Subject: Tablet dissolution testers for the public laboratories

Dear design office,

We buy equipment for the state medicines laboratories and hospital pharmacies. Our next tender covers about 300 tablet dissolution testers a year. Each stirs eight one-litre vessels at once in a warm water bath, by the paddle method of USP 711.

Laboratories accept an instrument by measuring it. Each paddle must stand 25 ±2 mm above its vessel's bottom, with its shaft within 2 mm of the vessel's axis. All eight turn alike, at 25 to 200 rpm within 4 %. The medium stays at 37 ±0.5 °C, and no vibration may be felt at the vessels. From 20 °C the bath should be warm within 45 minutes.

We keep our stock of round-bottomed glass vessels: bore 101 mm, inside height 165 mm, neck ground to 105 mm, flange 122 x 5 mm.

Tablets up to 15 mm and pipettes go in from above while the paddles turn. One person must be able to raise the stirrers clear of the vessels with 80 N at most, and they must stay where they are let go. A vessel comes out without tools, and its paddle returns to its set height afterwards. The bath must lift out for cleaning with simple hand tools. After a power failure nothing may stir until someone starts it.

The tester stands on a bench 900 mm high and 750 mm deep, on 1,000 mm of its length, with 1,250 mm clear above. Two people carry it there, so it may weigh 50 kg dry. The supply is 230 V, 50 Hz, 1,600 W. Splashes of dilute acid and buffer are wiped off daily.

We understand that you have machining, sheet-metal, welding, plastics, finishing and electronics shops, and regular suppliers of castings, forgings, extrusions, springs, rubber, glass, gears and standard parts.

Kind regards,
Equipment Procurement, Public Medicines Laboratories

---

**What the vessels and the bench ask**

Eight litres of medium put about 80 N on whatever holds the vessels. The bath needs about 16 litres more. With the 8 litres that the vessels displace, its floor sees the weight of some 24 litres, and I design for 250 N. Warming 24 kg of water by 17 K takes 24 x 4.19 x 17 = 1,700 kJ, or 630 W over 45 minutes before losses.

The vessels can't stand in one row: at a pitch of 140 mm that is 1,120 mm, and the bench gives 1,000. Two rows of four fit in a frame 640 mm wide and leave room for a heater. Lid rings of 137 mm set the pitch, with 3 mm between them.

**Straight up, not hinged**

The standard paddle is 74.5 mm wide in a 101 mm bore, so it has 13 mm a side. On a head hinged at the rear, the front row would sit about 300 mm from the hinge. Rising the 140 mm to the rim needs 0.47 rad, and paddles hanging 336 mm below the head would swing about 150 mm sideways into the glass. The head therefore slides vertically. One column at the rear leaves the front and both sides open; two side columns would close the sides and need guides kept parallel over 600 mm.

The head moves 155 mm from work to rest, where the paddles are 13 mm above the lids, with 20 mm of travel beyond. That isn't enough to take a vessel out. A further 171 mm of head lift would do it, but would raise the handle from 1.50 to 1.67 m above the floor and lengthen column and spring. Instead each stirrer slides up 171 mm through the head. Its paddle is then at 449 mm, and a vessel lifted over its neighbours has its rim at 438.

**A head that floats and stays square**

Head and stirrers are estimated at 18 kg, or 177 N. A counterweight would add as much again and break the 50 kg limit. A lockable gas spring of 170 N carries all but 7 N of the head's weight and also holds it. A trigger at the handle opens its valve by cable.

The column is an 80 x 80 mm aluminium extrusion, 754 mm long, with a channel for the spring and seats for two hardened 10 mm rods. Four grooved rollers run on the rods, 225 mm apart in height, on eccentric bushes that take out play. With the weight taken at the middle of the stations, 206 mm before the spring, and 80 N on the handle, the moment is 177 x 0.206 + 80 x 0.452 = 73 N m. That gives 320 N at each level, or 160 N per roller, sideways on its groove. The two head brackets have foot and back milled square to each other, since they set the shafts parallel to the column.

**One belt for eight equal speeds**

Eight motors would need eight speed controls to check. One 24 V gear motor of 0.8 N m at 500 rpm drives a single toothed belt from 16 teeth to eight pulleys of 32. All spindles turn alike, up to 250 rpm. Each can have 0.8 x 2 / 8 = 0.2 N m; the medium takes about 0.01 at 250 rpm, and the rest is for seals and bearings. The belt's working pull is 0.8 / 0.0127 = 63 N. Four idlers on its back increase the wrap. The motor stands on rubber mounts.

**A paddle that returns to its height**

Each hollow stainless spindle runs in two 6003 bearings 60 mm apart. The 9.5 mm shaft slides in it with 0.05 mm play over 121 mm, which allows about 0.17 mm at the paddle. Two O-rings steady the shaft and hold it by friction when it is raised. A collar stays clamped on the shaft, rests on the spindle's nose and drives through two dogs. Pushing the shaft home and turning it until the dogs drop in restores the gauged height. The collar can be set 15 mm either way. Shaft, stem and blade are 316 steel, and the blade is to be PTFE coated; the parts list still gives it white paint. The joint between shaft and stem lies 36 mm above the vessel's rim, out of the medium.

**Centring the glass under the shafts**

It is easier to move the vessels than eight spindles. The 10 mm PVC plate and its two dowels shift 3 mm each way until the vessels are centred, and the dowels are then tightened. One pocket is a slot: over 498 mm, PVC grows about 0.6 mm in 17 K.

**Warm water without a shaking pump**

An element in the bath would need its own stirring and get in the way of cleaning. A pump on the frame would shake the vessels. Both go into a separate box joined by silicone hoses. The 1,200 W element warms the water in 24 minutes before losses. At the pump's nominal 8 l/min the water gains 2.1 K per pass. The way from pump to outlet never falls, so air clears itself. A flow switch, a 50 °C cut-out and a thermal fuse guard the element.

**Processes at 300 a year**

- Centring rings, lid rings and vessel covers number 2,400 each, so they are injection moulded, with draft on their deeper walls.
- The PETG bath and ABS fascia are large and number 300. They are vacuum formed, which asks for draft and rounded corners.
- The column needs 226 m of section a year, enough for its own extrusion die.
- Side frames, base beam, carriage and brackets are cut from aluminium plate, then drilled in jigs. Enclosures are folded from 1.5 mm sheet.
- Spindle parts are turned, and journals and shafts ground.
- Bearings, belt, motor, gas spring, pump, element, drain valve and electrics are bought, except the circuit boards.

**Leads, keys and hoses**

The head holds the 24 V supply, controller and display board. A link cable hangs behind the column with slack for the lift. In the heater, a shelf and partition separate the electrics from the wet bay, and the mains wires that run forward to the element are clipped along the shelf's left edge. The stop key or a loss of power drops a relay that only the start key can set again. The stop key is one of 13 flat keys and easily missed in a fright, so a latching emergency stop with a red head of 29 mm stands at the right of the front. It drops the same relay, and letting it out starts nothing. The bath's heating doesn't pass through that relay.

**Assembly and service**

Frame, column, gas spring and bath come first. The head is built with its spindles, drive and carriage, then lowered over the column. The stop block follows, then fascia, cover and vessel covers. Shafts go in from above, the plate is centred, vessels and paddles are fitted, and each collar is clamped over a 25 mm gauge. To clean the bath, the paddles are unscrewed with spanners and their shafts pulled up, the plate's four knobs and two hose unions are undone by hand, and the bath lifts out with its drain.

**Check against the brief**

- Paddle height 25 ±2 mm: met by setting; repeatability to be tested.
- Shaft within 2 mm of the axis: adjustable by 3 mm; to be measured at all eight, top and bottom.
- 25 to 200 rpm: top speed met, 250 rpm. Low speed and 4 %: to be tested.
- 37 ±0.5 °C in every vessel, warm-up in 45 minutes, vibration: to be tested.
- Stock vessels: met; the ring's bore is 105.4 mm for the 105 mm neck.
- Tablets and pipettes from above: the tubes have a 20 mm bore. It reaches 50 mm from the axis and the lid opening 49, so a tablet may touch the lid's chamfer; to be tested. With the head lowered, the tubes' tops stand 343 mm above the vessels' rims, so pipettes are met only for long ones. Eight steel pipettes, 6 mm thick and each drawn by a syringe, therefore come in the box with each tester. A collar rests on the tube's top, and a plug under it, 19.5 mm thick and 60 mm long, keeps the pipette upright in the tube. The blades' tops lie 464 mm below the tubes' tops. USP 711 samples midway between them and the medium's surface, so collar and plug slide on the pipette and are clamped by a screw: 421 mm above the tip for 0.9 l, 446 mm for 0.5 l. A ring fixed on the pipette lets them go no higher than 454 mm, so the tip always stays 10 mm above the blades, and there it dips into any fill above 0.3 l. The sample must also come from at least 10 mm off the glass, and the tubes' axes are only 10.5 mm from it. The plug is therefore bored 5 mm off its middle, and a mark on the collar is turned to the shaft. That makes 15.5 mm, of which the plug's play can take 3.5 and a vessel off its axis 2. Just 10 mm remain, with nothing for the pipette's bore or a mark turned askew, so the plug must become longer: at 120 mm its play takes only 1.6. The laboratories' own shorter pipettes don't reach the medium: missed. Whether the laboratories will work with ours instead is still to be asked.
- Raising by 80 N: to be tested, as the head's weight is an estimate and the friction unknown. Staying put: met by the lock.
- Vessel out without tools: met, with 11 mm under the parked paddles. A rear vessel also needs the stirrer before it parked. The O-rings' grip is to be tested.
- Bath out with hand tools: met.
- No restart after power failure: met.
- Bench length: met, 898 mm with the plate fully shifted. Depth: met, 669 mm with cables. Height: met, 1,120 mm with head and stirrers at their highest.
- 50 kg: estimated at 38 kg, while a sum of pieces comes nearer 43; to be weighed.
- 1,600 W: met. Element 1,200, pump 15 and motor 65 make 1,280 W. The boards share the motor's 108 W supply, so even at its full output the sum is 1,323 W, which leaves 277 W for its losses. With a 1,500 W element, pump and motor would make 1,580 W, and boards and losses might pass the limit at full motor torque.
- Acid splashes: to be tested on coated and bare aluminium; none is anodised in the model. The centring rings are acetal, which acids attack: they must pass the same test or be moulded in PP.

A weak spot is still open: the lids are open rings, so medium evaporates. The loss over a run has to be measured; if it falsifies results, the lids need a split cover that closes round the shaft and leaves room for tablets and pipettes. A worse one: the shafts turn unguarded between head and lids, so safety is missed there. Before release a clear screen must enclose the shafts there, with a switch that drops the stop relay when the screen is opened or the head raised. How the screen opens for the vessels and lets the head rise, and where its switch sits, have still to be worked out. The screen's weight counts towards the 50 kg and, if the head carries it, the 80 N. The model has neither the screen nor its switch, nor the pipettes.

design.py (build123d, millimetres) builds the pieces and their assembly, and ends with product, the parts list, where each made piece names the folder of its shop programs. Its other words: bodies: what moves as one, the first standing still; joins: how the copies of a body hold; joints: a tree, each at 0 in the pose drawn; stops: copies that meet at the end of a range; couples: gears, screws, belts and cables; springs: their two ends; cables: drawn only; order: each copy with the way it comes from, and how far; show: about six seconds of the product at work; carries: the load of its use; yearly: how many are made in a year; spec: the ratings, loads, sizes and flows of such a product; drives: what moves each axis; tools: tool points with their payload. Part 1 of 5:

FILE: design.py
"""Eight-station tablet dissolution tester with its flow heater. The origin is on the bench, under the middle of the stations."""

import functools
import math

from build123d import *


# ---------------------------------------------------------------- stations and lift
PITCH = 140
STATIONS = [((i - 1.5) * PITCH, (j - 0.5) * PITCH) for j in range(2) for i in range(4)]
HEAD_Z = 614  # underside of the raised head
LIFT_DOWN, LIFT_UP = 155, 20
SETTING = 15  # each shaft can be set up or down by so much

# ---------------------------------------------------------------- frame
FRAME_W, FRAME_D, FRAME_LOW, FRAME_TOP, FRAME_T = 640, 380, 31, 245, 20
SIDE_X = (FRAME_W - FRAME_T) / 2
RAIL_W, RAIL_H = 20, 22
RAIL_Y, RAIL_Z = (FRAME_D - RAIL_W) / 2, FRAME_TOP - RAIL_H
FOOT_FRONT_Y, FOOT_REAR_Y, TOE_W = -85, 234, 26
FOOT_D, FOOT_PAD, FOOT_DOME, FOOT_TOP = 40, 4, 17, 48
FOOT_NUT_AF, FOOT_NUT_H = 16, 5  # ISO 4035
LEG_BOW = (-169, 128)  # y, z on the front leg's outer curve
WINDOW_BOW, WINDOW_TIP, WINDOW_REAR = (-154, 148), (-122, 76), 158
ARCH_TIP, ARCH_R, HEEL_Y = (182, 209), 17, 247
BEAM_T, BEAM_FRONT, BEAM_END, BEAM_REAR, BEAM_FLAT = 20, 180, 250, 278, 60  # its rear edge
BEAM_TOP = FRAME_LOW + BEAM_T
BEAM_SCREWS_Y = (194, 214)
BATH_RAIL_L, BATH_RAIL_W, BATH_RAIL_H, BATH_RAIL_TOP = 512, 12, 33, FRAME_TOP
RAIL_LUG_W, RAIL_LUG_H = 14, 10  # under each end of the bath rail
BATH_RAIL_SCREWS_X, BATH_RAIL_SCREW_Z = (-220, 0, 220), 232
RESTS_X, REST_L, REST_SCREWS_X = (-215, 0, 215), 80, (-14, 14)  # at the rear the bath hangs on three rests, between which its fittings pass
PLATE_T, PLATE_CHAMFER = 10, 0.8
PLATE_TOP = FRAME_TOP + PLATE_T
KNOB_X, KNOB_D, KNOB_H = 296, 18, 13
PLATE_SHIFT = 3  # the plate and its dowels move so far each way until the vessels are centred on the shafts; then the dowels are screwed tight
SHIFT_HOLE = 5 + 2 * PLATE_SHIFT  # round the M5 of each knob and each dowel
PLATE_DOWEL_X, PLATE_DOWEL_D, PLATE_DOWEL_H, PLATE_DOWEL_LEAD = 249, 15, 6, 1
POCKET_PLAY, POCKET_DEEP, POCKET_SLOT = 0.15, 7, 3  # the right dowel's pocket is a slot, so that the plate can grow when it is warm
DOWEL_WASHER = (15, 5.3, 2)  # DIN 7349: outside, bore, thickness
PLATE_NOTCH = PLATE_SHIFT + 1  # keeps the plate off the column

# ---------------------------------------------------------------- bath and vessels
BATH_W, BATH_D, BATH_LOW, BATH_WALL, BATH_DRAFT = 578, 314, 84, 4.6, 4
BATH_CORNER_R, BATH_FLOOR_R, BATH_RIM = 38, 14, 10
RIM_GROOVE_W, RIM_GROOVE_DEEP, RIM_PLAY = 21, 5, PLATE_SHIFT  # the brim stands up into the plate, above the level of a full vessel
BATH_H = BATH_RAIL_TOP - BATH_LOW
PORT_X, PORT_Z = 140, 120  # hose fittings in the rear wall
DRAIN_Y, DRAIN_W, DRAIN_L, DRAIN_H, VALVE_Z = -97, 44, 56, 36, 63
DRAIN_THREAD, DRAIN_BORE, DRAIN_FLANGE_D, DRAIN_FLANGE_T, DRAIN_SHANK = 20, 12, 38, 3, 14  # M20 x 1.5
DRAIN_RING, DRAIN_CORD, DRAIN_GROOVE_W, DRAIN_GROOVE_DEEP = 32, 2.5, 3.4, 2
DRAIN_PINS, DRAIN_PIN_D, DRAIN_PIN_DEEP = [(-13, 0), (13, 0)], 3, 6  # inside the O-ring; they key the block to the floor
VALVE_BALL, VALVE_MID, VALVE_L, VALVE_BORE = 23, 26, 78, 8
G14, G38, G34 = (13.157, 1.337, 11.8), (16.662, 1.337, 15.25), (26.441, 1.814, 24.5)  # ISO 228 pipe threads: outside, pitch, tap drill
HOSE_BORE, HOSE_D, BARB_D, BARB_L, BARB_BORE = 12, 17, 12.5, 20, 9
VESSEL_BORE, VESSEL_H, VESSEL_WALL, VESSEL_FLANGE_D, VESSEL_FLANGE_T = 101, 165, 2, 122, 5  # USP 711, one litre, with its neck and flange ground to size
SEAT_D, RING_BORE, RING_SPIGOT, RING_STEP_D, RING_D, RING_T = 112, 105.4, 13, 127, 133, 3
LID_D, LID_OPENING, LID_T, LID_GAP = 137, 98, 2, 0.3
RING_BARB, RING_LEAD, LID_PLAY, LID_FIT = 0.5, (0.7, 1), 0.2, 0.4  # the lid's play over the glass, and on each side of the ring
LID_BARB, LID_LUGS, LID_LUG_W, LID_LUG_ANGLE, LID_SLIT, LID_SLIT_TOP = 0.6, 3, 8, 155, (2.5, 2), 7.4  # each lug is on a finger between two slits
LID_TAB_W, LID_TAB_OUT, LID_TAB_Z, LID_TAB_ANGLE = 22, 10, 5, 135  # a finger lifts the ring by this tab, which points to the left rear
THERMOMETER_AT, THERMOMETER_D, THERMOMETER_UP, THERMOMETER_DOWN = (-270, 18), 8, 92, 108
TICKS, TICK_LOW, TICK_PITCH = 26, 22, 2.4
HOLDER_D, HOLDER_H, HOLDER_SPIGOT = 18, 11, 13

# ---------------------------------------------------------------- column and lift
COLUMN_W, COLUMN_WALL, COLUMN_TOP = 80, 2, 805
COLUMN_Y = (FRAME_D + COLUMN_W) / 2
COLUMN_L = COLUMN_TOP - BEAM_TOP
CHANNEL_W, CHANNEL_DEEP, FLUTE_Y, FLUTE_DEEP = 32, 33, (-28, 6), 2
COLUMN_PORTS = [(-27.5, -27), (27.5, -27), (-22, 32), (22, 32)]
T_SLOT, T_LIP, T_WIDE, T_DEEP = 8.2, 4.5, 16, 12.5  # for slot-8 nuts
ROD_D, ROD_X, ROD_Y = 10, 38, 20
ROD_L = COLUMN_L - 2  # the cap sits on the column, clear of the rods
ROD_SEAT = 10.3  # open to the side; a jig holds both rods straight and parallel in a bed of epoxy
JIG_HOLE, JIG_HOLE_X, JIG_HOLES_Z = 3, 19, (276, 464)  # beside the channel; that jig is pinned in them
CAP_W, CAP_T, CAP_R, CAP_EDGE_R = 86, 13, 6, 2
ROLLER_D, ROLLER_W, ROLLER_BORE, ROLLER_REACH = 35, 15.9, 12, 20.65  # LFR 5201-10
ROLLER_X, ROLLER_Z = ROD_X + ROLLER_REACH, (-110, 115)
BUSH_D, BUSH_AF, BUSH_L, BUSH_BORE, BUSH_OFFSET = 18, 16, 14, 8.2, 0.5
CARRIAGE_Y, CARRIAGE_T, CARRIAGE_W, CARRIAGE_TAIL_W, CARRIAGE_Z = 272, 10, 180, 142, (-128, 136)
STOP_W, STOP_T, STOP_H, STOP_SCREWS, BUFFER_D, BUFFER_H = 40, 14, 36, 18, 12, 4
DOWEL_D, STOP_DOWELS_X = 5, (-13.5, 13.5)  # they take the blow of the lowered head
DOWEL_HOLE = 5.2  # in the column; the block is screwed tight with both pins resting on the lower sides of their holes
SLOT_W, SLOT_TOP = 50, 110  # the carriage's window
SLOT_LOW = SLOT_TOP - LIFT_DOWN - LIFT_UP - STOP_H - BUFFER_H
STOP_Z = HEAD_Z - LIFT_DOWN + SLOT_TOP - STOP_H / 2
SPRING_Y, SPRING_TUBE_D, SPRING_TUBE_L, SPRING_ROD_D = COLUMN_Y - 24, 28, 240, 10
SPRING_EYE_Z, SPRING_ROD_L, RELEASE_Z = 148, 252, 27
LINER_D, LINER_BORE, LINER_L = 8, 6, COLUMN_W - CHANNEL_DEEP  # guards the release cable where it passes the column
FORK_W, FORK_T, FORK_GAP, FORK_DEEP, FORK_PIN = 28, 24, 10.4, 24, 12
LUG_L, LUG_SCREWS = 70, (29, 47)

# ---------------------------------------------------------------- head, from its underside
HEAD_W, HEAD_H, HEAD_REAR, SEAM_Y = 544, 146, 310, -128
SHEET, BEND_R, FLANGE = 1.5, 1.5, 18
TRAY_W = HEAD_W - 4
COVER_SCREWS = [(s * (HEAD_W / 2 - 11), y) for s in (-1, 1) for y in (0, 145, 290)] + [(s * (HEAD_W / 2 - 11), -114) for s in (-1, 1)]
DECK_T, DECK_W, DECK_FRONT, DECK_REAR = 8, 490, -126, 126  # the drive plate
DECK = SHEET + DECK_T
DECK_WINDOWS = [(-140, -70, 56, 80), (140, -60, 56, 90), (-140, 76, 56, 64), (0, 88, 56, 90)]  # x, y, width, depth
OPENING_W, OPENING_Y = 92, COLUMN_Y - COLUMN_W / 2 - 3
BRACKET_T, BRACKET_X, BRACKET_FRONT, BRACKET_H = 10, 85, 128, 120
BRACKET_FOOT_Y, BRACKET_BACK_Z = (140, 200, 258), (40, 118)
SAMPLE_Y, SAMPLE_BORE, SAMPLE_D = 40, 20, 22
SAMPLE_HOLE, SOCKET_PLAY, SOCKET_WALL = 23, 0.06, 1.5  # each tube is cemented into a socket of the vessel cover, and so is a fixed guard of the belt
SAMPLES = [(x, y + s * SAMPLE_Y) for x, y in STATIONS for s in (-1, 1)]
SHEET_PLAY = 0.5  # between folded pieces
PORT_HOLE, PORT_LIP, PORT_GRIP = 25, 1, 0.4  # a grommet in the cover seals and steadies each tube
DISC_D, DISC_H, DISC_WALL, DISC_BORE, DISC_SCREWS = 114, 15, 2.5, 12, [(30, 16), (-30, -16)]
SAMPLE_LOW = DISC_WALL - DISC_H
SAMPLE_L = HEAD_H + PORT_LIP - SAMPLE_LOW
FASCIA_WALL, FASCIA_DRAFT, FASCIA_BROW, FASCIA_BOW, FASCIA_CHIN = 3, 2, -151, (-185, 78), -203
FASCIA_BROW_R, FASCIA_EDGE_R, SEAM_GAP = 16, 6, 0.3
PANEL_TILT, RECESS_W, RECESS_H, RECESS_BEVEL = 20, 492, 152, 40  # the panel is a flat between two bowed cheeks, and runs out at brow and chin
PANEL = Plane((0, -176, 73), (1, 0, 0), (0, -math.cos(math.radians(PANEL_TILT)), math.sin(math.radians(PANEL_TILT))))
FOIL_W, FOIL_H, FOIL_T, FOIL_GLUE = 482, 106, 0.15, 0.1
DIGIT_W, DIGIT_H, DIGIT_T = 12.6, 19, 8  # 0.56 inch displays
PANE_T, PANE_MARGIN, PANE_PLAY = 1.5, 2.5, 0.15  # a red filter lies before each display, and the foil is bonded over its margin
ROW_PITCH, TIMER_X, READOUT_X = 35, (-204, -148, -92), -191
DISPLAYS = [(x, ROW_PITCH, 2) for x in TIMER_X] + [(READOUT_X, v, 4) for v in (0, -ROW_PITCH)]  # x, up the panel, digits
KEYS = [(x + 28, ROW_PITCH + s * 5) for x in TIMER_X for s in (1, -1)] + [(-153, v + s * 5) for v in (0, -ROW_PITCH) for s in (1, -1)] + [(-83, -14 - 12 * i) for i in range(3)]
KEY_WINDOW = (14, 12)  # the foil spans this opening round each key
DISPLAY_BOARD, DISPLAY_BOARD_X, BOARD_T, BOARD_R = (172, 100), -140, 1.6, 2
DISPLAY_SCREWS = [(x, ROW_PITCH / 2) for x in (-200, -135, -64)] + [(-200, -ROW_PITCH / 2), (-135, -24), (-64, -30)]
KEY_H, KEY_GAP = 9.5, 0.3  # the switches end just under the foil
DISPLAY_SPACER = round(KEY_H + KEY_GAP - FOIL_GLUE - FASCIA_WALL, 1)
DISPLAY_PLUG = (-112, -2)
EMERGENCY_AT, EMERGENCY_D, EMERGENCY_FLANGE_D, EMERGENCY_BACK = (190, 0), 16, 24, 28  # the emergency stop, at the right of the panel
FRONT_X, FRONT_FOOT_Y, FRONT_FOOT_H, FASCIA_SCREW_V = 234, (-97, -117), 12, 36
HANDLE_T, HANDLE_BAR, HANDLE_NOSE, HANDLE_END, HANDLE_PAD_W = 12, 20, -246, -201, 50
HANDLE_SCREWS_Y, HANDLE_SPACER, HANDLE_EDGE_R = (-145, -178), 12, 2
TRIGGER_PIVOT, TRIGGER_W, TRIGGER_ARM, TRIGGER_TURN = (-108, 35), 12, 55, 7
TRIGGER_LOW, TRIGGER_TOP, TRIGGER_TIP, PAD_W, PAD_L, PAD_T = -10, -2, -220, 48, 24, 4
PAD_SCREWS = [(0, TRIGGER_TIP + y) for y in (7, 18)]
CHEEKS_W, CHEEK_REACH, CHEEK_PLAY, SHEATH_Y, TRIGGER_SCREWS = 20, 8, 0.2, -88, [(0, -83), (0, -70)]  # the trigger's bracket
RETURN_D, RETURN_WIRE, RETURN_Z, RETURN_SEATS = 7, 0.7, 16, (4, 9)  # its spring, and how deep it sits in trigger and bracket
NOTCH_W, NOTCH_Y, WIRE_Z = TRIGGER_W + 10, TRIGGER_PIVOT[0] + TRIGGER_W / 2, TRIGGER_PIVOT[1] + TRIGGER_ARM

# ---------------------------------------------------------------- spindle and stirrer, from the head's underside
BEARING_BORE, BEARING_D, BEARING_W, BEARING_Z = 17, 35, 10, (35, 95)  # 6003
BEARING_TOP = BEARING_Z[1] + BEARING_W
WAVE_H, CLIP_GROOVE, SHAFT_GROOVE = 1.7, (37, 1.6), (16.2, 1.1)  # grooves to DIN 472 and DIN 471: diameter, width
JOURNAL_FIT, JOURNAL_RELIEF_D = 0.006, 16.9  # k5
INNER_SPACER, OUTER_SPACER = (22, 18), (34, 31)  # outside, bore
HOUSING_D, HOUSING_BASE_D, HOUSING_BASE_TOP, HOUSING_TOP, HOUSING_PCD = 41, 52, 23, 112, 43
HOUSING_SPIGOT, HOUSING_SPIGOT_L, HOUSING_MOUTH, HOUSING_WEB_Z, HOUSING_WEB_BORE = 35, 4, 32, 30, 22  # the mouth is the room that a V-20A seal needs
HOUSING_SCREWS = [(HOUSING_PCD / 2 * math.cos(math.radians(a)), HOUSING_PCD / 2 * math.sin(math.radians(a))) for a in (0, 120, 240)]
SPINDLE_LOW, SPINDLE_TOP, SPINDLE_FOOT_D, SPINDLE_SEAT_D, SPINDLE_BORE = 23, 144, 20, 15, 9.55
DOG_W, DOG_H, DOG_SLOT_W, DOG_SLOT_DEEP = 4.8, 3.5, 5, 4  # the collar rests on the spindle, and two dogs under it lie in a slot
V_RING_H, SPINDLE_FLAT_L = 6, 6
PULLEY_Z, PULLEY_FACE, PULLEY_HUB_L = 114, 11, 9
PULLEY_TOP = PULLEY_Z + PULLEY_FACE + 2 + PULLEY_HUB_L
PULLEY_SCREW_Z, BELT_Z, FLAT_DEEP = PULLEY_TOP - PULLEY_HUB_L / 2, PULLEY_Z + 1 + PULLEY_FACE / 2, 0.7
COLLAR_D, COLLAR_TOP, COLLAR_SCREW_Z = 20, 160, 155
COLLAR_TURNS = [200, 170, 60, 120, 250, 150, 30, 260]  # where each set screw points
DRAG_RING, DRAG_CORD, DRAG_GROOVE_W, DRAG_Z = 9, 1.5, 2, (27, 120)  # two O-rings in the spindle steady the shaft, and hold it by friction when it is pulled up
DRAG_GROOVE_D = DRAG_RING + 2 * DRAG_CORD
SHAFT_D, SHAFT_TOP, SHAFT_JOINT, SHAFT_MARK, PADDLE_Z = 9.5, 184, -160, 16, -336
PILOT_D, PILOT_L, STUB_L, JOINT_CHAMFER = 6.5, 10, 21, 0.3  # a reamed pilot below the M6 thread keeps the paddle true
SPANNER_AF, SPANNER_L, SHAFT_SPANNER_Z, STEM_SPANNER_Z = 8, 6, SHAFT_JOINT + 32, SHAFT_JOINT - 8
PADDLE_W, PADDLE_BOTTOM, PADDLE_H, PADDLE_T, PADDLE_R = 74.5, 42, 19, 4, 41.5  # USP 711 apparatus 2
PADDLE_TIP_R, PADDLE_TIP_ANGLE = 0.5, 67  # the width holds over the rounded tips
PARKED = DRAG_Z[0] - SHAFT_JOINT - SHAFT_MARK  # pulled up so far, the shaft's groove catches in the lower O-ring, and the vessel lifts out upright under the paddle
PULL_UP = -DISC_H - PADDLE_Z - PADDLE_H  # here the blade meets the vessel cover

# ---------------------------------------------------------------- belt drive
BELT_PITCH, BELT_W, BELT_BACK, BELT_TOOTH = 5, 10, 0.5, 1.2  # T5
SPINDLE_TEETH, MOTOR_TEETH, SPINDLE_HUB, MOTOR_HUB = 32, 16, 30, 19
IDLER_D, IDLER_W, IDLER_POST_D, TENSION_SLOT = 30, 13, 20, 16
IDLER_BORE, IDLER_SEAT, IDLER_LIP = 21.96, (-3.6, 3.5), 0.3  # a 608 bearing is pressed in from below, and snaps behind the lip
IDLERS = [(0, -3), (165, 66), (115, 66), (-140, 4)]  # the first one sets the tension
MOTOR_AT, MOTOR_FACE, MOTOR_L, MOTOR_D, MOTOR_PCD, MOTOR_SHAFT = (140, 185), 107, 102, 45, 32, 8
MOTOR_PLATE_W, MOTOR_PLATE_T, MOTOR_POST_D, MOTOR_POST_PITCH, DAMPER_D, DAMPER_H = 78, 3, 14, 56, 20, 15
MOTOR_POSTS = [(sx * MOTOR_POST_PITCH / 2, sy * MOTOR_POST_PITCH / 2) for sx in (-1, 1) for sy in (-1, 1)]
MOTOR_SCREWS = [(MOTOR_PCD / 2 * math.cos(math.radians(a)), MOTOR_PCD / 2 * math.sin(math.radians(a))) for a in (45, 135, 225, 315)]
MOTOR_POST_L = MOTOR_FACE - DAMPER_H - DECK

# ---------------------------------------------------------------- electrics in the head
SUPPLY_AT, SUPPLY_SCREWS = (-180, 205), [(sx * 38.5, sy * 52.5) for sx in (-1, 1) for sy in (-1, 1)]
CONTROLLER_AT, CONTROLLER, STANDOFF_H = (217, 218), (68, 110), 8
CONTROLLER_SCREWS = [(sx * (CONTROLLER[0] / 2 - 4.5), sy * (CONTROLLER[1] / 2 - 4.5)) for sx in (-1, 1) for sy in (-1, 1)]
CONTROLLER_PLUGS = {"supply": (-8, 47), "motor": (-26, 24), "encoder": (-28, -22), "display": (0, -49), "emergency": (12, -49), "link": (28, -20)}
HEAD_INLET, HEAD_SOCKET, HEAD_EARTH, BOWDEN_EXIT = (-180, 85), (115, 60), (-115, 290), (25, 297)
COVER_EARTH = (11 - HEAD_W / 2, 225)
FLOOR_CLIPS, WALL_CLIPS, CLIP_RISE = [(140, y) for y in (110, 20, -115)], [(x, 102) for x in (-60, 60)], 7
INLET_CUT = (27.5, 47.5)  # IEC 60320 C14 with switch and fuse

# ---------------------------------------------------------------- heater, x from its middle
HEATER_X, HEATER_W, HEATER_LOW, HEATER_TOP, HEATER_REAR = 490, 170, 12, 164, 205
NOSE_Y, NOSE_R, NOSE_SWEEP, LIP_Y = -25, 85, 132, -46
HEATER_FLOOR, HEATER_FRONT, HEATER_TAB_W = HEATER_LOW + SHEET, -78, 158
HEATER_FEET = [(s * 65, y) for y in (-66, 185) for s in (-1, 1)]
LAMPS_X, LAMP_ANGLE, LAMP_HOLE = (53, 71), 32, 6.3
LAMP_R, LAMP_EDGE, ROOF_Z = 77, 10, 159  # the lamps sit in the partition's roof, under lenses in the cover
HEATER_SCREWS_X, HEATER_SCREW_Z = (-55, 55), 153
# Pump and heating tube lie in a wet bay that drains through the floor; the electrics stand on a shelf above it and behind a partition.
# The water's way only rises, from the pump's inlet to the bath's return port, so that it clears itself of air.
PUMP_AT, PUMP_AXIS, PUMP_SCREWS = (-49, 72), 33, [(-22, -15), (22, -15), (-22, 15), (22, 15)]
PUMP_OUTLET = (28, 50, PUMP_AXIS + 22)  # level, from the top of its case
BLOCK_W, BLOCK_L, INLET_BLOCK_L, BLOCK_SOCKET, BLOCK_ROOM_L, BLOCK_PORT = 40, 56, 36, 6, 26, 17
BLOCK_SCREWS, BLOCK_EARTH, THERMOSTAT_Y, THERMOSTAT_PITCH = [(-14, 27), (14, 27)], (-14, 49), 46, 24
TUBE_X, TUBE_D, TUBE_WALL, TUBE_ENDS = 55, 32, 2, (27, 105)
TUBE_BORE, TUBE_L, TUBE_Z = TUBE_D - 2 * TUBE_WALL, TUBE_ENDS[1] - TUBE_ENDS[0] + 2 * BLOCK_SOCKET, HEATER_FLOOR + PUMP_OUTLET[2]
PILLAR_L, PILLAR_STUD = TUBE_Z - BLOCK_W / 2 - HEATER_FLOOR, 6
PARTITION_Y, PARTITION_HALF, PARTITION_SCREWS = -5, 81, [(-60, -16), (20, -16)]
SHELF_Z, SHELF_X, SHELF_WALL_TOP, SHELF_SCREWS_X, SHELF_SCREW_Z = 86, 28, 161, (-70, 0), 76
SHELF_TOP, COVER_SLIDE = SHELF_Z + SHEET, 40  # the cover slides forward by so much before it lifts off
PUMP_LEAD_AT, SENSOR_LEADS_AT = (-63, 35), (90, 146)  # grommets in the shelf (x, y) and in its wall (y, z)
RELAYS_AT, RELAY_PITCH = [(-20, 124), (-20, 72)], 47.6  # element, pump
HEATER_BOARD_AT, HEATER_BOARD = (-14, 21), (72, 48)
HEATER_BOARD_SCREWS = [(sx * (HEATER_BOARD[0] / 2 - 4.5), sy * (HEATER_BOARD[1] / 2 - 4.5)) for sx in (-1, 1) for sy in (-1, 1)]
HEATER_PLUGS = {"link": (-11, 18), "relay": (16, 18), "flow": (30, 5), "probe": (30, -6), "lamps": (0, -18)}
HEATER_INLET, HEATER_SOCKET, HEATER_EARTH, HEATER_VENTS, HOSE_HOLE = (-55, 118), (14, 108), (-28, 135), (-10, 118), 26  # x, z in the rear wall
SHELF_EARTH, PARTITION_EARTH = (-8, 170), (70, 104)  # studs in the shelf (x, y) and in the partition (x, z)
# The mains keeps to the shelf's left edge, in screwed clips; the 24 V keep to its right half and its wall.
LANE_X, LANE_CLIPS_Y = -75, (115, 62, 8)
P_CLIP_D, P_CLIP_W, P_CLIP_T, P_CLIP_LEGS, P_CLIP_SCREW, P_CLIP_END = 8, 10, 1.2, 2.6, 12, 17
LINK_CLIP, LAMP_CLIP = (125, 112), (40, 130)  # on the shelf's wall (y, z) and on the partition (x, z)

PUMP_D, PUMP_MOTOR, PUMP_CASE, PUMP_INLET = 62, (-38, 38), (38, 62), 92  # along y from its middle
SEAL_T, SEAL_SET = 2, 1.7  # flat rings of the bath's fittings, free and squeezed
BONDED = {G38: (17.28, 19.63, 23.8, 2.03), G34: (27.05, 29.89, 34.93, 2.49)}  # bonded seals: bore of the lip, bore and outside of the steel ring, thickness
HEXAGON_L, SHOULDER_L = 8, 2  # a round shoulder under each hexagon covers the seal's steel ring and is drawn tight on it
WEEP_SLOTS_Y, WEEP_SLOT = (-31, -39), (36, 4)  # in the floor under the element's joint
SWITCH_RISE, SWITCH_L = 18, 30  # the angle body of the flow switch
HOSE_BEND, SUCTION_Y, RETURN_HOSE_Y = 60, 272, 305  # the hoses' ways

COARSE = {3: 0.5, 4: 0.7, 5: 0.8, 6: 1, 8: 1.25, 10: 1.5}
CLEAR = {3: 3.4, 4: 4.5, 5: 5.5, 6: 6.6, 8: 9}
LOW = (Align.CENTER, Align.CENTER, Align.MIN)
HIGH = (Align.CENTER, Align.CENTER, Align.MAX)
UP, DOWN, LEFT, RIGHT, FORE, AFT = (0, 0, 1), (0, 0, -1), (-1, 0, 0), (1, 0, 0), (0, -1, 0), (0, 1, 0)


# ================================================================ features that many pieces share
def facing(point, way=UP):
    """A place at point whose z points this way."""
    return Location(Plane(origin=point, z_dir=way))


def tan(degrees):
    return math.tan(math.radians(degrees))


def plain(at, along, d, depth, **more):
    """A drilled hole: its mouth, its direction, and the depth of its full diameter."""
    return {"at": tuple(at), "along": tuple(along), "d": d, "depth": depth, **more}


def sunk(at, along, m, depth):
    """A clearance hole with a countersink for ISO 10642."""
    return plain(at, along, CLEAR[m], depth, countersink=round(2.24 * m, 2))


def tapped(at, along, m, depth):
    """A coarse thread of that depth, drilled three pitches deeper."""
    return plain(at, along, round(m - COARSE[m] + 0.01, 1), depth + 3 * COARSE[m], tap=m, tap_depth=depth)


def pipe_port(at, along, thread, depth, drilled):
    return plain(at, along, thread[2], drilled, tap=thread[0], pitch=thread[1], tap_depth=depth)


def drill(holes):
    """Cuts these holes in the part that is being built."""
    tools = []
    for h in holes:
        r, depth = h.get("ream", h["d"]) / 2, h["depth"]
        points = [(r, depth), (0, depth + r / tan(59))]
        if "tap" in h:
            points = [(h["tap"] / 2, 0), (h["tap"] / 2, h["tap_depth"]), (r, h["tap_depth"])] + points
        elif "countersink" in h:
            points = [(h["countersink"] / 2, 0), (r, h["countersink"] / 2 - r)] + points
        else:
            points = [(r, 0)] + points
        outline = Wire.make_polygon([(x, 0, z) for x, z in [(0, -0.5), (points[0][0], -0.5), *points]])
        tools.append(facing(h["at"], h["along"]) * Solid.revolve(Face(outline), 360, Axis.Z))
    for tool in tools:
        add(tool, mode=Mode.SUBTRACT)


def section(points):
    """Half a section (radius, z), to be revolved about z."""
    return Face(Wire.make_polygon([(r, 0, z) for r, z in points]))


def round_at(sketch, points, radius):
    """Rounds the corners of a sketch that lie nearest to these points."""
    fillet([sketch.vertices().sort_by_distance((*p, 0))[0] for p in points], radius)


def rim(part, radius, z):
    """The round edge of a revolved part that lies nearest to this radius and height."""
    return min(part.edges().filter_by(GeomType.CIRCLE), key=lambda e: math.hypot(e.radius - radius, e.arc_center.Z - z))


def folded(plane, points):
    """The section of a folded sheet whose outer face runs counter-clockwise through these corners."""
    with BuildSketch(plane) as strip:
        with BuildLine():
            FilletPolyline(*points, radius=BEND_R + SHEET)
            offset(amount=SHEET, side=Side.LEFT)
        make_face()
    return strip.sketch


# ================================================================ frame
def side_frame_holes():
    mid = FRAME_T / 2
    return ([tapped((s * RAIL_Y, RAIL_Z, mid), FORE, 6, 15) for s in (-1, 1)] + [tapped((y, BEAM_TOP, mid), AFT, 6, 17) for y in BEAM_SCREWS_Y]
            + [tapped((FOOT_FRONT_Y, FRAME_LOW, mid), AFT, 10, 24)])


def side_frame_outline():
    half, inner = FRAME_D / 2, FRAME_D / 2 - RAIL_W
    toe_front, toe_rear = (FOOT_FRONT_Y - TOE_W / 2, FRAME_LOW), (FOOT_FRONT_Y + TOE_W / 2, FRAME_LOW)
    with BuildSketch() as outline:
        with BuildLine():
            Polyline(toe_front, toe_rear, ARCH_TIP, (ARCH_TIP[0], BEAM_TOP), (HEEL_Y, BEAM_TOP), (half, RAIL_Z), (inner, RAIL_Z), (inner, FRAME_TOP), (-inner, FRAME_TOP), (-inner, RAIL_Z), (-half, RAIL_Z))
            ThreePointArc((-half, RAIL_Z), LEG_BOW, toe_front)
        make_face()
        round_at(outline, [ARCH_TIP], ARCH_R)
        with BuildLine():  # the window between top bar, strut and front leg
            Polyline(WINDOW_TIP, (WINDOW_REAR, RAIL_Z), (2 - inner, RAIL_Z))
            ThreePointArc((2 - inner, RAIL_Z), WINDOW_BOW, WINDOW_TIP)
        make_face(mode=Mode.SUBTRACT)
        round_at(outline, [WINDOW_TIP, (WINDOW_REAR, RAIL_Z)], 4)
        round_at(outline, [(2 - inner, RAIL_Z)], 10)  # keeps a web under the rail
    return outline.sketch


def make_side_frame():
    with BuildPart() as frame:
        extrude(side_frame_outline(), FRAME_T, dir=UP)
        drill(side_frame_holes())
    return frame.part


def rail_holes(rear):
    """The rail's outer face looks to -y; z = 0 is its underside."""
    holes = [sunk((s * SIDE_X, 0, RAIL_H), DOWN, 6, RAIL_H) for s in (-1, 1)] + [tapped((s * KNOB_X, 0, RAIL_H), DOWN, 5, 14) for s in (-1, 1)]
    holes += [tapped((x, RAIL_W / 2, BATH_RAIL_SCREW_Z - RAIL_Z), FORE, 5, 11) for x in ([x + u for x in RESTS_X for u in REST_SCREWS_X] if rear else BATH_RAIL_SCREWS_X)]
    holes += [plain((s * PLATE_DOWEL_X, 0, RAIL_H), DOWN, SHIFT_HOLE, RAIL_H + 1) for s in (-1, 1) if not rear]
    return holes + [sunk((x, RAIL_W / 2, RAIL_H / 2), FORE, 5, RAIL_W) for x, _ in COLUMN_PORTS[:2] if rear]


def rail(rear):
    with BuildPart() as bar:
        Box(FRAME_W, RAIL_W, RAIL_H, align=LOW)
        drill(rail_holes(rear))
    return bar.part


def make_front_rail():
    return rail(False)


def make_rear_rail():
    return rail(True)


def bath_rail_holes(places=BATH_RAIL_SCREWS_X):
    return [sunk((x, BATH_RAIL_SCREW_Z - BATH_RAIL_TOP, 0), UP, 5, BATH_RAIL_W) for x in places]


def bath_rail_outline():
    """Seen from the front, with y = 0 on its top edge."""
    lug = BATH_RAIL_L / 2 - RAIL_LUG_W
    with BuildSketch() as outline:
        Rectangle(BATH_RAIL_L, BATH_RAIL_H + RAIL_LUG_H, align=(Align.CENTER, Align.MAX))
        with Locations((0, -BATH_RAIL_H)):
            Rectangle(2 * lug, RAIL_LUG_H, align=(Align.CENTER, Align.MAX), mode=Mode.SUBTRACT)
        fillet(outline.vertices().filter_by_position(Axis.Y, -BATH_RAIL_H - RAIL_LUG_H, -BATH_RAIL_H), 2)
    return outline.sketch


def make_bath_rail():
    with BuildPart() as bar:
        extrude(bath_rail_outline(), BATH_RAIL_W, dir=UP)
        drill(bath_rail_holes())
    return bar.part


def bath_rest_outline():
    with BuildSketch() as outline:
        RectangleRounded(REST_L, RAIL_H, 2, align=(Align.CENTER, Align.MAX))
    return outline.sketch


def make_bath_rest():
    with BuildPart() as rest:
        extrude(bath_rest_outline(), BATH_RAIL_W, dir=UP)
        drill(bath_rail_holes(REST_SCREWS_X))
    return rest.part


def base_beam_holes():
    holes = [sunk((s * SIDE_X, y, 0), UP, 6, BEAM_T) for s in (-1, 1) for y in BEAM_SCREWS_Y]
    holes += [sunk((x, COLUMN_Y + y, 0), UP, 8, BEAM_T) for x, y in COLUMN_PORTS] + [sunk((0, SPRING_Y, 0), UP, 8, BEAM_T)]
    return holes + [tapped((s * SIDE_X, FOOT_REAR_Y, 0), UP, 10, BEAM_T + 3) for s in (-1, 1)]


def base_beam_outline():
    half = FRAME_W / 2
    with BuildSketch() as outline:
        Polygon((-half, BEAM_FRONT), (half, BEAM_FRONT), (half, BEAM_END), (BEAM_FLAT, BEAM_REAR), (-BEAM_FLAT, BEAM_REAR), (-half, BEAM_END), align=None)
        round_at(outline, [(half, BEAM_END), (-half, BEAM_END)], 3)
    return outline.sketch


def make_base_beam():
    with BuildPart() as beam:
        extrude(base_beam_outline(), BEAM_T, dir=UP)
        drill(base_beam_holes())
    return beam.part


KNOBS = [(sx * KNOB_X, sy * RAIL_Y) for sx in (-1, 1) for sy in (-1, 1)]
PLATE_DOWELS = [(s * PLATE_DOWEL_X, -RAIL_Y) for s in (-1, 1)]


def plate_outline():
    with BuildSketch() as outline:
        Rectangle(FRAME_W, FRAME_D)
        with Locations((0, FRAME_D / 2 - PLATE_NOTCH)):
            Trapezoid(COLUMN_W + 8 * PLATE_NOTCH, PLATE_NOTCH, 180 - 30, align=(Align.CENTER, Align.MIN), mode=Mode.SUBTRACT)
        fillet([v for v in outline.vertices() if abs(v.X) > COLUMN_W], 3)
        fillet([v for v in outline.vertices() if abs(v.X) < COLUMN_W], 6)
        with Locations(*STATIONS):
            Circle(SEAT_D / 2, mode=Mode.SUBTRACT)
        with Locations(THERMOMETER_AT):
            Circle(HOLDER_SPIGOT / 2, mode=Mode.SUBTRACT)
    return outline.sketch


def round_bath(out):
    """The outline that lies so far outside the top of the tub."""
    with BuildSketch() as outline:
        RectangleRounded(BATH_W + 2 * out, BATH_D + 2 * out, BATH_CORNER_R + out)
    return outline.sketch


def dowel_pockets():
    with BuildSketch() as pockets:
        with Locations(PLATE_DOWELS[0]):
            Circle((PLATE_DOWEL_D + POCKET_PLAY) / 2)
        with Locations(PLATE_DOWELS[1]):
            SlotCenterToCenter(POCKET_SLOT, PLATE_DOWEL_D + POCKET_PLAY)
    return pockets.sketch


def plate_dowel_thread():
    return tapped((0, 0, PLATE_DOWEL_H), DOWN, 5, PLATE_DOWEL_H + 2.5)


def make_plate_dowel():
    """It stands on the front rail, screwed from below through a wide hole, and brings the plate back to its place after cleaning."""
    with BuildPart() as dowel:
        Cylinder(PLATE_DOWEL_D / 2, PLATE_DOWEL_H, align=LOW)
        chamfer(dowel.edges().group_by(Axis.Z)[-1], PLATE_DOWEL_LEAD)
        drill([plate_dowel_thread()])
    return dowel.part


def make_vessel_plate():
    groove = round_bath(BATH_RIM + RIM_PLAY) - round_bath(BATH_RIM + RIM_PLAY - RIM_GROOVE_W)
    with BuildPart() as plate:
        extrude(plate_outline(), PLATE_T, dir=UP)
        chamfer(plate.faces().sort_by(Axis.Z)[-1].edges(), PLATE_CHAMFER)
        extrude(groove, RIM_GROOVE_DEEP, dir=UP, mode=Mode.SUBTRACT)
        extrude(dowel_pockets(), POCKET_DEEP, dir=UP, mode=Mode.SUBTRACT)
        drill([plain((*p, PLATE_T), DOWN, SHIFT_HOLE, PLATE_T) for p in KNOBS])
    return plate.part


# ================================================================ bath, drain and vessels
def bath_body(inset):
    """The tub's outside, or with the wall as inset its inside; z = 0 is the underside of its floor."""
    top = BATH_H + inset
    with BuildPart() as tub:
        for z in (inset, top):
            less = (BATH_H - z) * tan(BATH_DRAFT) + inset
            with BuildSketch(Plane.XY.offset(z)):
                RectangleRounded(BATH_W - 2 * less, BATH_D - 2 * less, BATH_CORNER_R - less)
        loft()
        fillet(tub.edges().group_by(Axis.Z)[0], BATH_FLOOR_R - inset)
    return tub.part


def bath_port(side):
    """Where a hose fitting leaves the rear wall, in the tub's coordinates."""
    z = PORT_Z - BATH_LOW
    return Plane((side * PORT_X, BATH_D / 2 - (BATH_H - z) * tan(BATH_DRAFT), z), (1, 0, 0), Vector(0, 1, -tan(BATH_DRAFT)).normalized())


def bath_holes():
    floor = [plain((0, DRAIN_Y, 0), UP, DRAIN_THREAD + 0.5, BATH_WALL + 1)] + [plain((x, DRAIN_Y + y, 0), UP, DRAIN_PIN_D + 0.1, BATH_WALL + 1) for x, y in DRAIN_PINS]
    return floor + [plain(bath_port(s).origin, -bath_port(s).z_dir, 17, BATH_WALL + 1) for s in (-1, 1)]


def make_bath():
    outside, inside = bath_body(0), bath_body(BATH_WALL)
    with BuildPart() as bath:
        add(outside)
        extrude(Pos(0, 0, BATH_H) * round_bath(BATH_RIM), BATH_WALL, dir=UP)  # the rim that it hangs by
        add(inside, mode=Mode.SUBTRACT)
        fillet(bath.faces().sort_by(Axis.Z)[-1].inner_wires()[0].edges(), BATH_WALL)
        drill(bath_holes())
    return bath.part


def drain_block_holes():
    return [plain((0, 0, 0), DOWN, DRAIN_THREAD - 1.5, 25, tap=DRAIN_THREAD, pitch=1.5, tap_depth=12), pipe_port((0, -DRAIN_L / 2, VALVE_Z - BATH_LOW), AFT, G14, 13, DRAIN_L / 2 - 4)]


def drain_pin_holes():
    return [plain((*p, 0), DOWN, DRAIN_PIN_D - 0.1, DRAIN_PIN_DEEP) for p in DRAIN_PINS]


def drain_block_outline():
    with BuildSketch() as outline:
        RectangleRounded(DRAIN_W, DRAIN_L, 2)
    return outline.sketch


def make_drain_block():
    with BuildPart() as block:
        extrude(drain_block_outline(), DRAIN_H, dir=DOWN)
        with BuildSketch():  # groove of the O-ring
            Circle(DRAIN_RING / 2 + DRAIN_GROOVE_W)
            Circle(DRAIN_RING / 2, mode=Mode.SUBTRACT)
        extrude(amount=-DRAIN_GROOVE_DEEP, mode=Mode.SUBTRACT)
        drill(drain_block_holes() + drain_pin_holes())
    return block.part


def make_drain_screw():
    r, flange, bore = DRAIN_THREAD / 2, DRAIN_FLANGE_D / 2, DRAIN_BORE / 2
    with BuildPart() as screw:
        revolve(section([(bore, -DRAIN_SHANK), (r - 1, -DRAIN_SHANK), (r, 1 - DRAIN_SHANK), (r, -2.5), (r - 1, -2.5), (r - 1, 0), (flange, 0), (flange, DRAIN_FLANGE_T), (bore, DRAIN_FLANGE_T)]), Axis.Z)
        with BuildSketch():  # for a hexagon key
            RegularPolygon(bore, 6, major_radius=False)
        extrude(amount=DRAIN_SHANK, both=True, mode=Mode.SUBTRACT)
    return screw.part


def make_centring_ring():
    seat, bead, bore, step, under = SEAT_D / 2 - 0.1, SEAT_D / 2 + RING_BARB, RING_BORE / 2, RING_T / 2, -PLATE_T - 0.1
    with BuildPart() as ring:
        revolve(section([(bore, 0.5), (seat - 2, 0.5), (seat - 1.7, -RING_SPIGOT), (seat - 0.4, -RING_SPIGOT), (bead, under - 0.6), (bead, under), (seat, under), (seat, 0),
                         (RING_STEP_D / 2, 0), (RING_STEP_D / 2, step), (RING_D / 2, step), (RING_D / 2, RING_T - RING_LEAD[1]), (RING_D / 2 - RING_LEAD[0], RING_T),
                         (bore + 0.7, RING_T), (bore, RING_T - 0.7)]), Axis.Z)
        fillet([rim(ring, RING_STEP_D / 2, step), rim(ring, seat - 2, 0.5)], 0.6)
        fillet(rim(ring, seat, 0), 0.5)
    return ring.part


LID_UNDER, LID_TAB_SWEEP = RING_T + VESSEL_FLANGE_T + LID_PLAY, math.degrees(2 * LID_TAB_W / LID_D)


def lid_slits():
    """The tapered slits that free the fingers from the skirt."""
    (low, top), middle = LID_SLIT, (LID_LUG_W + LID_SLIT[0]) / 2
    with BuildPart() as slits:
        for k in range(LID_LUGS):
            with BuildSketch(Plane.YZ.rotated((0, 0, LID_LUG_ANGLE + 360 * k / LID_LUGS)).offset(RING_STEP_D / 2)):
                with Locations((-middle, 0), (middle, 0)):
                    Polygon((-low / 2, 0), (low / 2, 0), (top / 2, LID_SLIT_TOP), (-top / 2, LID_SLIT_TOP), align=None)
            extrude(amount=LID_D - RING_STEP_D)
    return slits.part


LID_OUTSIDE = [(LID_D / 2, LID_GAP), (LID_D / 2 - 0.4, LID_UNDER + LID_T)]


def make_lid_ring():
    """Its tab lies beside one of the fingers."""
    under, inner, bead, r = LID_UNDER, RING_D / 2 + LID_FIT, RING_D / 2 - LID_BARB, LID_D / 2
    lug_sweep, tip, catch = math.degrees((LID_LUG_W + LID_SLIT[0]) / bead), r + LID_TAB_OUT, RING_T / 2 - LID_BARB - 0.05
    with BuildPart() as lid:
        revolve(section([(LID_OPENING / 2, under), (inner - 0.2, under), (inner, LID_GAP), *LID_OUTSIDE, (LID_OPENING / 2 + 1, under + LID_T), (LID_OPENING / 2, under + 1)]), Axis.Z)
        fillet(lid.edges().group_by(Axis.Z)[-1].sort_by(SortBy.RADIUS)[-1], 2.5)
        fillet(rim(lid, inner - 0.2, under), 0.7)
        for k in range(LID_LUGS):  # ramped lugs hold an empty vessel down, and let go when the tab is lifted
            lug = section([(inner + 0.5, LID_GAP), (bead + 0.3, LID_GAP), (bead, LID_GAP + 0.35), (bead, catch), (inner + 0.5, catch + inner + 0.5 - bead)])
            revolve(lug.rotate(Axis.Z, LID_LUG_ANGLE + 360 * k / LID_LUGS - lug_sweep / 2), Axis.Z, lug_sweep)
        add(lid_slits(), mode=Mode.SUBTRACT)
        tab = section([(r - 1, LID_GAP), (r + 0.1, LID_GAP), (r + 0.3, LID_TAB_Z), (tip, LID_TAB_Z), (tip - 0.1, LID_TAB_Z + LID_T), (r - 1, LID_TAB_Z + LID_T + 0.5)])
        revolve(tab.rotate(Axis.Z, LID_TAB_ANGLE - LID_TAB_SWEEP / 2), Axis.Z, LID_TAB_SWEEP)
    return lid.part


def make_thermometer_holder():
    bore, spigot, r = THERMOMETER_D / 2 + 0.1, HOLDER_SPIGOT / 2 - 0.05, HOLDER_D / 2
    with BuildPart() as holder:
        revolve(section([(bore, 1 - PLATE_T), (spigot - 0.6, 1 - PLATE_T), (spigot, 2 - PLATE_T), (spigot, 0), (r, 0), (r, HOLDER_H - 1), (r - 1, HOLDER_H), (bore, HOLDER_H)]), Axis.Z)
    return holder.part


# ================================================================ column and lift
def column_section():
    half, w, channel, port = COLUMN_W / 2, COLUMN_WALL, CHANNEL_W / 2, COLUMN_PORTS[3][0]
    with BuildSketch() as room:
        with BuildLine():
            Polyline((0, CHANNEL_DEEP - half + w), (channel + w, CHANNEL_DEEP - half + w), (channel + w, w - half), (half - FLUTE_DEEP - w, w - half), (half - FLUTE_DEEP - w, ROD_Y),
                     (half - w, ROD_Y), (half - w, half - w), (port, half - w), (port, half - T_LIP), (T_WIDE / 2 + w, half - T_LIP),
                     (T_WIDE / 2 + w, half - T_DEEP - w), (0, half - T_DEEP - w), close=True)
        make_face()
        with Locations((ROD_X, ROD_Y)):  # metal round the rod's seat and the screw ports
            Circle(ROD_D / 2 + w + 0.5, mode=Mode.SUBTRACT)
        with Locations(COLUMN_PORTS[3]):
            Circle(6.5, mode=Mode.SUBTRACT)
        with Locations((COLUMN_PORTS[1][0], -half)):
            Rectangle(half, 2 * (COLUMN_PORTS[1][1] + half + 6.5), mode=Mode.SUBTRACT)
        mirror(about=Plane.YZ)
    with BuildSketch() as profile:
        RectangleRounded(COLUMN_W, COLUMN_W, 3)
        with Locations((0, -half)):  # channel of the gas spring
            RectangleRounded(CHANNEL_W, 2 * CHANNEL_DEEP, 2, mode=Mode.SUBTRACT)
        with Locations(*[(s * half, sum(FLUTE_Y) / 2) for s in (-1, 1)]):
            RectangleRounded(2 * FLUTE_DEEP, FLUTE_Y[1] - FLUTE_Y[0], 1.5, mode=Mode.SUBTRACT)
        with Locations(*[(s * (ROD_X + ROD_D / 2), ROD_Y) for s in (-1, 1)]):
            SlotCenterToCenter(ROD_D, ROD_SEAT, mode=Mode.SUBTRACT)
        with Locations((0, half)):
            Rectangle(T_SLOT, 2 * T_DEEP, mode=Mode.SUBTRACT)
        with Locations((0, half - (T_LIP + T_DEEP) / 2)):
            RectangleRounded(T_WIDE, T_DEEP - T_LIP, 0.8, mode=Mode.SUBTRACT)
        with Locations(*COLUMN_PORTS):
            Circle(3.4, mode=Mode.SUBTRACT)
        add(room.sketch, mode=Mode.SUBTRACT)
    return profile.sketch


def column_holes():
    holes = [tapped((*p, 0), UP, 8, 24) for p in COLUMN_PORTS] + [tapped((*p, COLUMN_L), DOWN, 8, 16) for p in COLUMN_PORTS[2:]]
    holes += [tapped((x, -COLUMN_W / 2, RAIL_Z + RAIL_H / 2 - BEAM_TOP), AFT, 5, 12) for x, _ in COLUMN_PORTS[:2]]
    holes += [plain((s * JIG_HOLE_X, -COLUMN_W / 2, z - BEAM_TOP), AFT, JIG_HOLE, 2 * JIG_HOLE) for s in (-1, 1) for z in JIG_HOLES_Z]
    holes += [plain((x, COLUMN_W / 2, STOP_Z - BEAM_TOP), FORE, DOWEL_HOLE, 5) for x in STOP_DOWELS_X]
    return holes + [plain((0, CHANNEL_DEEP - COLUMN_W / 2, SPRING_EYE_Z + RELEASE_Z - BEAM_TOP), AFT, LINER_D + 0.1, COLUMN_W - CHANNEL_DEEP - T_DEEP + 1)]  # way of the release cable


def make_column():
    """Its foot is milled square, which keeps the stirrers upright."""
    with BuildPart() as column:
        extrude(column_section(), COLUMN_L, dir=UP)
        drill(column_holes())
    return column.part


def column_cap_holes():
    return [sunk((*p, CAP_T), DOWN, 8, CAP_T) for p in COLUMN_PORTS[2:]]


def column_cap_outline():
    with BuildSketch() as outline:
        RectangleRounded(CAP_W, CAP_W, CAP_R)
    return outline.sketch


def make_column_cap():
    with BuildPart() as cap:
        extrude(column_cap_outline(), CAP_T, dir=UP)
        fillet(cap.edges().group_by(Axis.Z)[-1], CAP_EDGE_R)
        drill(column_cap_holes())
    return cap.part


def stop_block_holes():
    return [sunk((0, s * STOP_SCREWS / 2, STOP_T), DOWN, 6, STOP_T) for s in (-1, 1)] + [plain((x, 0, STOP_T), DOWN, DOWEL_D - 0.2, STOP_T + 1, ream=DOWEL_D - 0.02) for x in STOP_DOWELS_X]


def make_stop_block():
    with BuildPart() as block:
        Box(STOP_W, STOP_H, STOP_T, align=LOW)
        drill(stop_block_holes())
    return block.part


SPRING_FOOT_L, SPRING_LUG_L = SPRING_EYE_Z - BEAM_TOP, LUG_L - FORK_PIN

def fork_holes(length):
    """A fork's pin lies along x through the origin, and its bar runs to -y."""
    pin = plain((FORK_W / 2, 0, 0), LEFT, 7.8, FORK_W + 1, ream=7.98)
    if length == SPRING_FOOT_L:
        return [pin, tapped((0, -length, 0), AFT, 8, 24)]
    return [pin] + [tapped((0, -y, FORK_T / 2), DOWN, 6, 14) for y in LUG_SCREWS]


def fork_gap():
    with BuildSketch() as gap:
        with Locations((0, FORK_PIN)):
            RectangleRounded(FORK_GAP, 2 * FORK_DEEP + 6, 4.5)
    return gap.sketch


def fork(length):
    with BuildPart() as bar:
        with Locations((0, (FORK_PIN - length) / 2, 0)):
            Box(FORK_W, FORK_PIN + length, FORK_T)
        extrude(fork_gap(), FORK_T, both=True, mode=Mode.SUBTRACT)
        drill(fork_holes(length))
    return bar.part


def make_spring_foot():
    return fork(SPRING_FOOT_L)


def make_spring_lug():
    return fork(SPRING_LUG_L)


def make_eccentric_bush():
    r, top = ROLLER_BORE / 2 - 0.005, BUSH_L + ROLLER_W - 0.3
    with BuildPart() as bush:
        revolve(section([(0, 0), (BUSH_D / 2, 0), (BUSH_D / 2, BUSH_L), (r, BUSH_L), (r, top - 0.4), (r - 0.4, top), (0, top)]), Axis.Z)
        with Locations(*[(s * (BUSH_AF + 4) / 2, 0, BUSH_L / 2) for s in (-1, 1)]):  # spanner flats
            Box(4, BUSH_D, BUSH_L / 2, align=LOW, mode=Mode.SUBTRACT)
        drill([plain((0, BUSH_OFFSET, top), DOWN, BUSH_BORE, top)])
    return bush.part


ROLLERS = [(s * ROLLER_X, z) for z in ROLLER_Z for s in (-1, 1)]


def carriage_holes():
    return ([tapped((x, z + BUSH_OFFSET, CARRIAGE_T), DOWN, 8, CARRIAGE_T + 2.5) for x, z in ROLLERS]
            + [plain((s * BRACKET_X, z, CARRIAGE_T), DOWN, CLEAR[5], CARRIAGE_T) for s in (-1, 1) for z in BRACKET_BACK_Z])


def carriage_outline():
    wide, tail, (low, top) = CARRIAGE_W / 2 + 3, CARRIAGE_TAIL_W / 2, CARRIAGE_Z
    with BuildSketch() as outline:
        Polygon((-tail, low), (tail, low), (tail, DECK), (wide, DECK + 20), (wide, top), (-wide, top), (-wide, DECK + 20), (-tail, DECK), align=None)
        fillet(outline.vertices(), 10)
        with Locations((0, (SLOT_LOW + SLOT_TOP) / 2)):  # its ends meet the stop block and the buffer
            RectangleRounded(SLOT_W, SLOT_TOP - SLOT_LOW, 4.5, mode=Mode.SUBTRACT)
    return outline.sketch


def make_carriage_plate():
    with BuildPart() as plate:
        extrude(carriage_outline(), CARRIAGE_T, dir=UP)
        drill(carriage_holes())
    return plate.part


def head_bracket_holes():
    mid = BRACKET_T / 2
    return [tapped((y, DECK, mid), AFT, 5, 13) for y in BRACKET_FOOT_Y] + [tapped((CARRIAGE_Y, z, mid), LEFT, 5, 13) for z in BRACKET_BACK_Z]


def head_bracket_outline(stock=0):
    """Its foot and its back are milled square to each other: they keep the shafts parallel to the column."""
    with BuildSketch() as outline:
        Polygon((BRACKET_FRONT, DECK - stock), (CARRIAGE_Y + stock, DECK - stock), (CARRIAGE_Y + stock, DECK + BRACKET_H), (CARRIAGE_Y - 22, DECK + BRACKET_H), (BRACKET_FRONT, DECK + 22), align=None)
        with Locations((CARRIAGE_Y - 48, DECK + 48)):
            Circle(22, mode=Mode.SUBTRACT)
    return outline.sketch


def make_head_bracket():
    with BuildPart() as bracket:
        extrude(head_bracket_outline(), BRACKET_T, dir=UP)
        drill(head_bracket_holes())
    return bracket.part


# ================================================================ head: plate, tray, cover and front
def around(centres, offsets):
    return [(x + u, y + v) for x, y in centres for u, v in offsets]


BRACKET_SCREWS = [(s * BRACKET_X, y) for s in (-1, 1) for y in BRACKET_FOOT_Y]
FRONT_SCREWS = [(s * FRONT_X, y) for s in (-1, 1) for y in FRONT_FOOT_Y]
HANDLE_SCREWS = [(s * FRONT_X, y) for s in (-1, 1) for y in HANDLE_SCREWS_Y]
FASCIA_SCREWS = [(sx * FRONT_X, sv * FASCIA_SCREW_V) for sx in (-1, 1) for sv in (-1, 1)]
LUG_HOLES = [(0, SPRING_Y - y) for y in LUG_SCREWS]
THROUGH_DECK = {CLEAR[4]: around(STATIONS, HOUSING_SCREWS), CLEAR[5]: BRACKET_SCREWS + TRIGGER_SCREWS, CLEAR[6]: IDLERS[1:] + LUG_HOLES + around([MOTOR_AT], MOTOR_POSTS)}
TAPPED_IN_DECK = {3: around(STATIONS, DISC_SCREWS), 5: FRONT_SCREWS}


def drive_plate_blank():
    half, tongue, gap, notch = DECK_W / 2, CARRIAGE_W / 2 + 3, OPENING_W / 2, NOTCH_W / 2
    lobe_x, lobe_y = MOTOR_AT[0] + MOTOR_PLATE_W / 2 + 2, MOTOR_AT[1] + MOTOR_PLATE_W / 2 + 2
    with BuildSketch() as outline:
        Polygon((-half, DECK_FRONT), (-notch, DECK_FRONT), (-notch, NOTCH_Y), (notch, NOTCH_Y), (notch, DECK_FRONT), (half, DECK_FRONT), (half, DECK_REAR), (lobe_x, DECK_REAR), (lobe_x, lobe_y),
                (tongue, lobe_y), (tongue, CARRIAGE_Y), (gap, CARRIAGE_Y), (gap, OPENING_Y), (-gap, OPENING_Y), (-gap, CARRIAGE_Y), (-tongue, CARRIAGE_Y), (-tongue, DECK_REAR), (-half, DECK_REAR), align=None)
        fillet(outline.vertices(), 4.5)
        for x, y, width, depth in DECK_WINDOWS:
            with Locations((x, y)):
                RectangleRounded(width, depth, 10, mode=Mode.SUBTRACT)
        with Locations(*SAMPLES):
            Circle(SAMPLE_HOLE / 2, mode=Mode.SUBTRACT)
        with Locations(MOTOR_AT):
            Circle(MOTOR_D / 2 + 2.5, mode=Mode.SUBTRACT)
        with Locations(IDLERS[0]):
            SlotCenterToCenter(TENSION_SLOT, CLEAR[6], rotation=90, mode=Mode.SUBTRACT)
    return outline.sketch


def make_drive_plate():
    with BuildPart() as plate:
        extrude(drive_plate_blank(), DECK_T, dir=UP)
        with BuildSketch():
            for d, centres in {HOUSING_SPIGOT: STATIONS, **THROUGH_DECK, **TAPPED_IN_DECK}.items():
                with Locations(*centres):
                    Circle(d / 2)
        extrude(amount=DECK_T, mode=Mode.SUBTRACT)
    return plate.part


def make_head_tray():
    rear = Plane.XZ.offset(-HEAD_REAR)  # its z points into the head
    top = HEAD_H - SHEET - SHEET_PLAY
    with BuildPart() as tray:
        extrude(folded(Plane.YZ, [(SEAM_Y, 0), (HEAD_REAR, 0), (HEAD_REAR, top), (HEAD_REAR - FLANGE, top)]), TRAY_W / 2, both=True)
        with Locations(*[(s * TRAY_W / 2, HEAD_REAR, top) for s in (-1, 1)]):  # lets the cover's flanges pass
            Box(2 * (FLANGE + 2), 2 * FLANGE + 2, 2 * (SHEET + BEND_R + 1), mode=Mode.SUBTRACT)
        with BuildSketch():
            for d, centres in ([(DISC_BORE + 2, STATIONS), (SAMPLE_HOLE, SAMPLES), (CLEAR[3], TAPPED_IN_DECK[3] + around([SUPPLY_AT], SUPPLY_SCREWS)), (CLEAR[4], COVER_SCREWS),
                                (4.2, around([CONTROLLER_AT], CONTROLLER_SCREWS)), (4, [HEAD_EARTH]), (10, [BOWDEN_EXIT]), *THROUGH_DECK.items()]):
                with Locations(*centres):
                    Circle(d / 2)
            with Locations(IDLERS[0]):
                SlotCenterToCenter(TENSION_SLOT, CLEAR[6], rotation=90)
            with Locations((0, SEAM_Y)):  # the trigger
                RectangleRounded(NOTCH_W, 2 * (NOTCH_Y + 2 - SEAM_Y), 2)
            back = CARRIAGE_Y + STOP_T
            with Locations((0, (OPENING_Y + back) / 2)):  # column and stop block
                RectangleRounded(OPENING_W, back - OPENING_Y, 3)
            with Locations((0, CARRIAGE_Y + CARRIAGE_T / 2)):
                RectangleRounded(CARRIAGE_TAIL_W + 3, CARRIAGE_T + 3, 1.5)
        extrude(amount=SHEET, mode=Mode.SUBTRACT)
        with BuildSketch(rear):  # inlet, socket and vents
            with Locations(HEAD_INLET):
                RectangleRounded(*INLET_CUT, 1)
            with Locations(HEAD_SOCKET):
                Circle(8.1)
            with Locations((-110, 90), (180, 90)):
                with GridLocations(9, 0, 6, 1):
                    SlotOverall(50, 4, rotation=90)
        extrude(amount=SHEET, mode=Mode.SUBTRACT)
    return tray.part
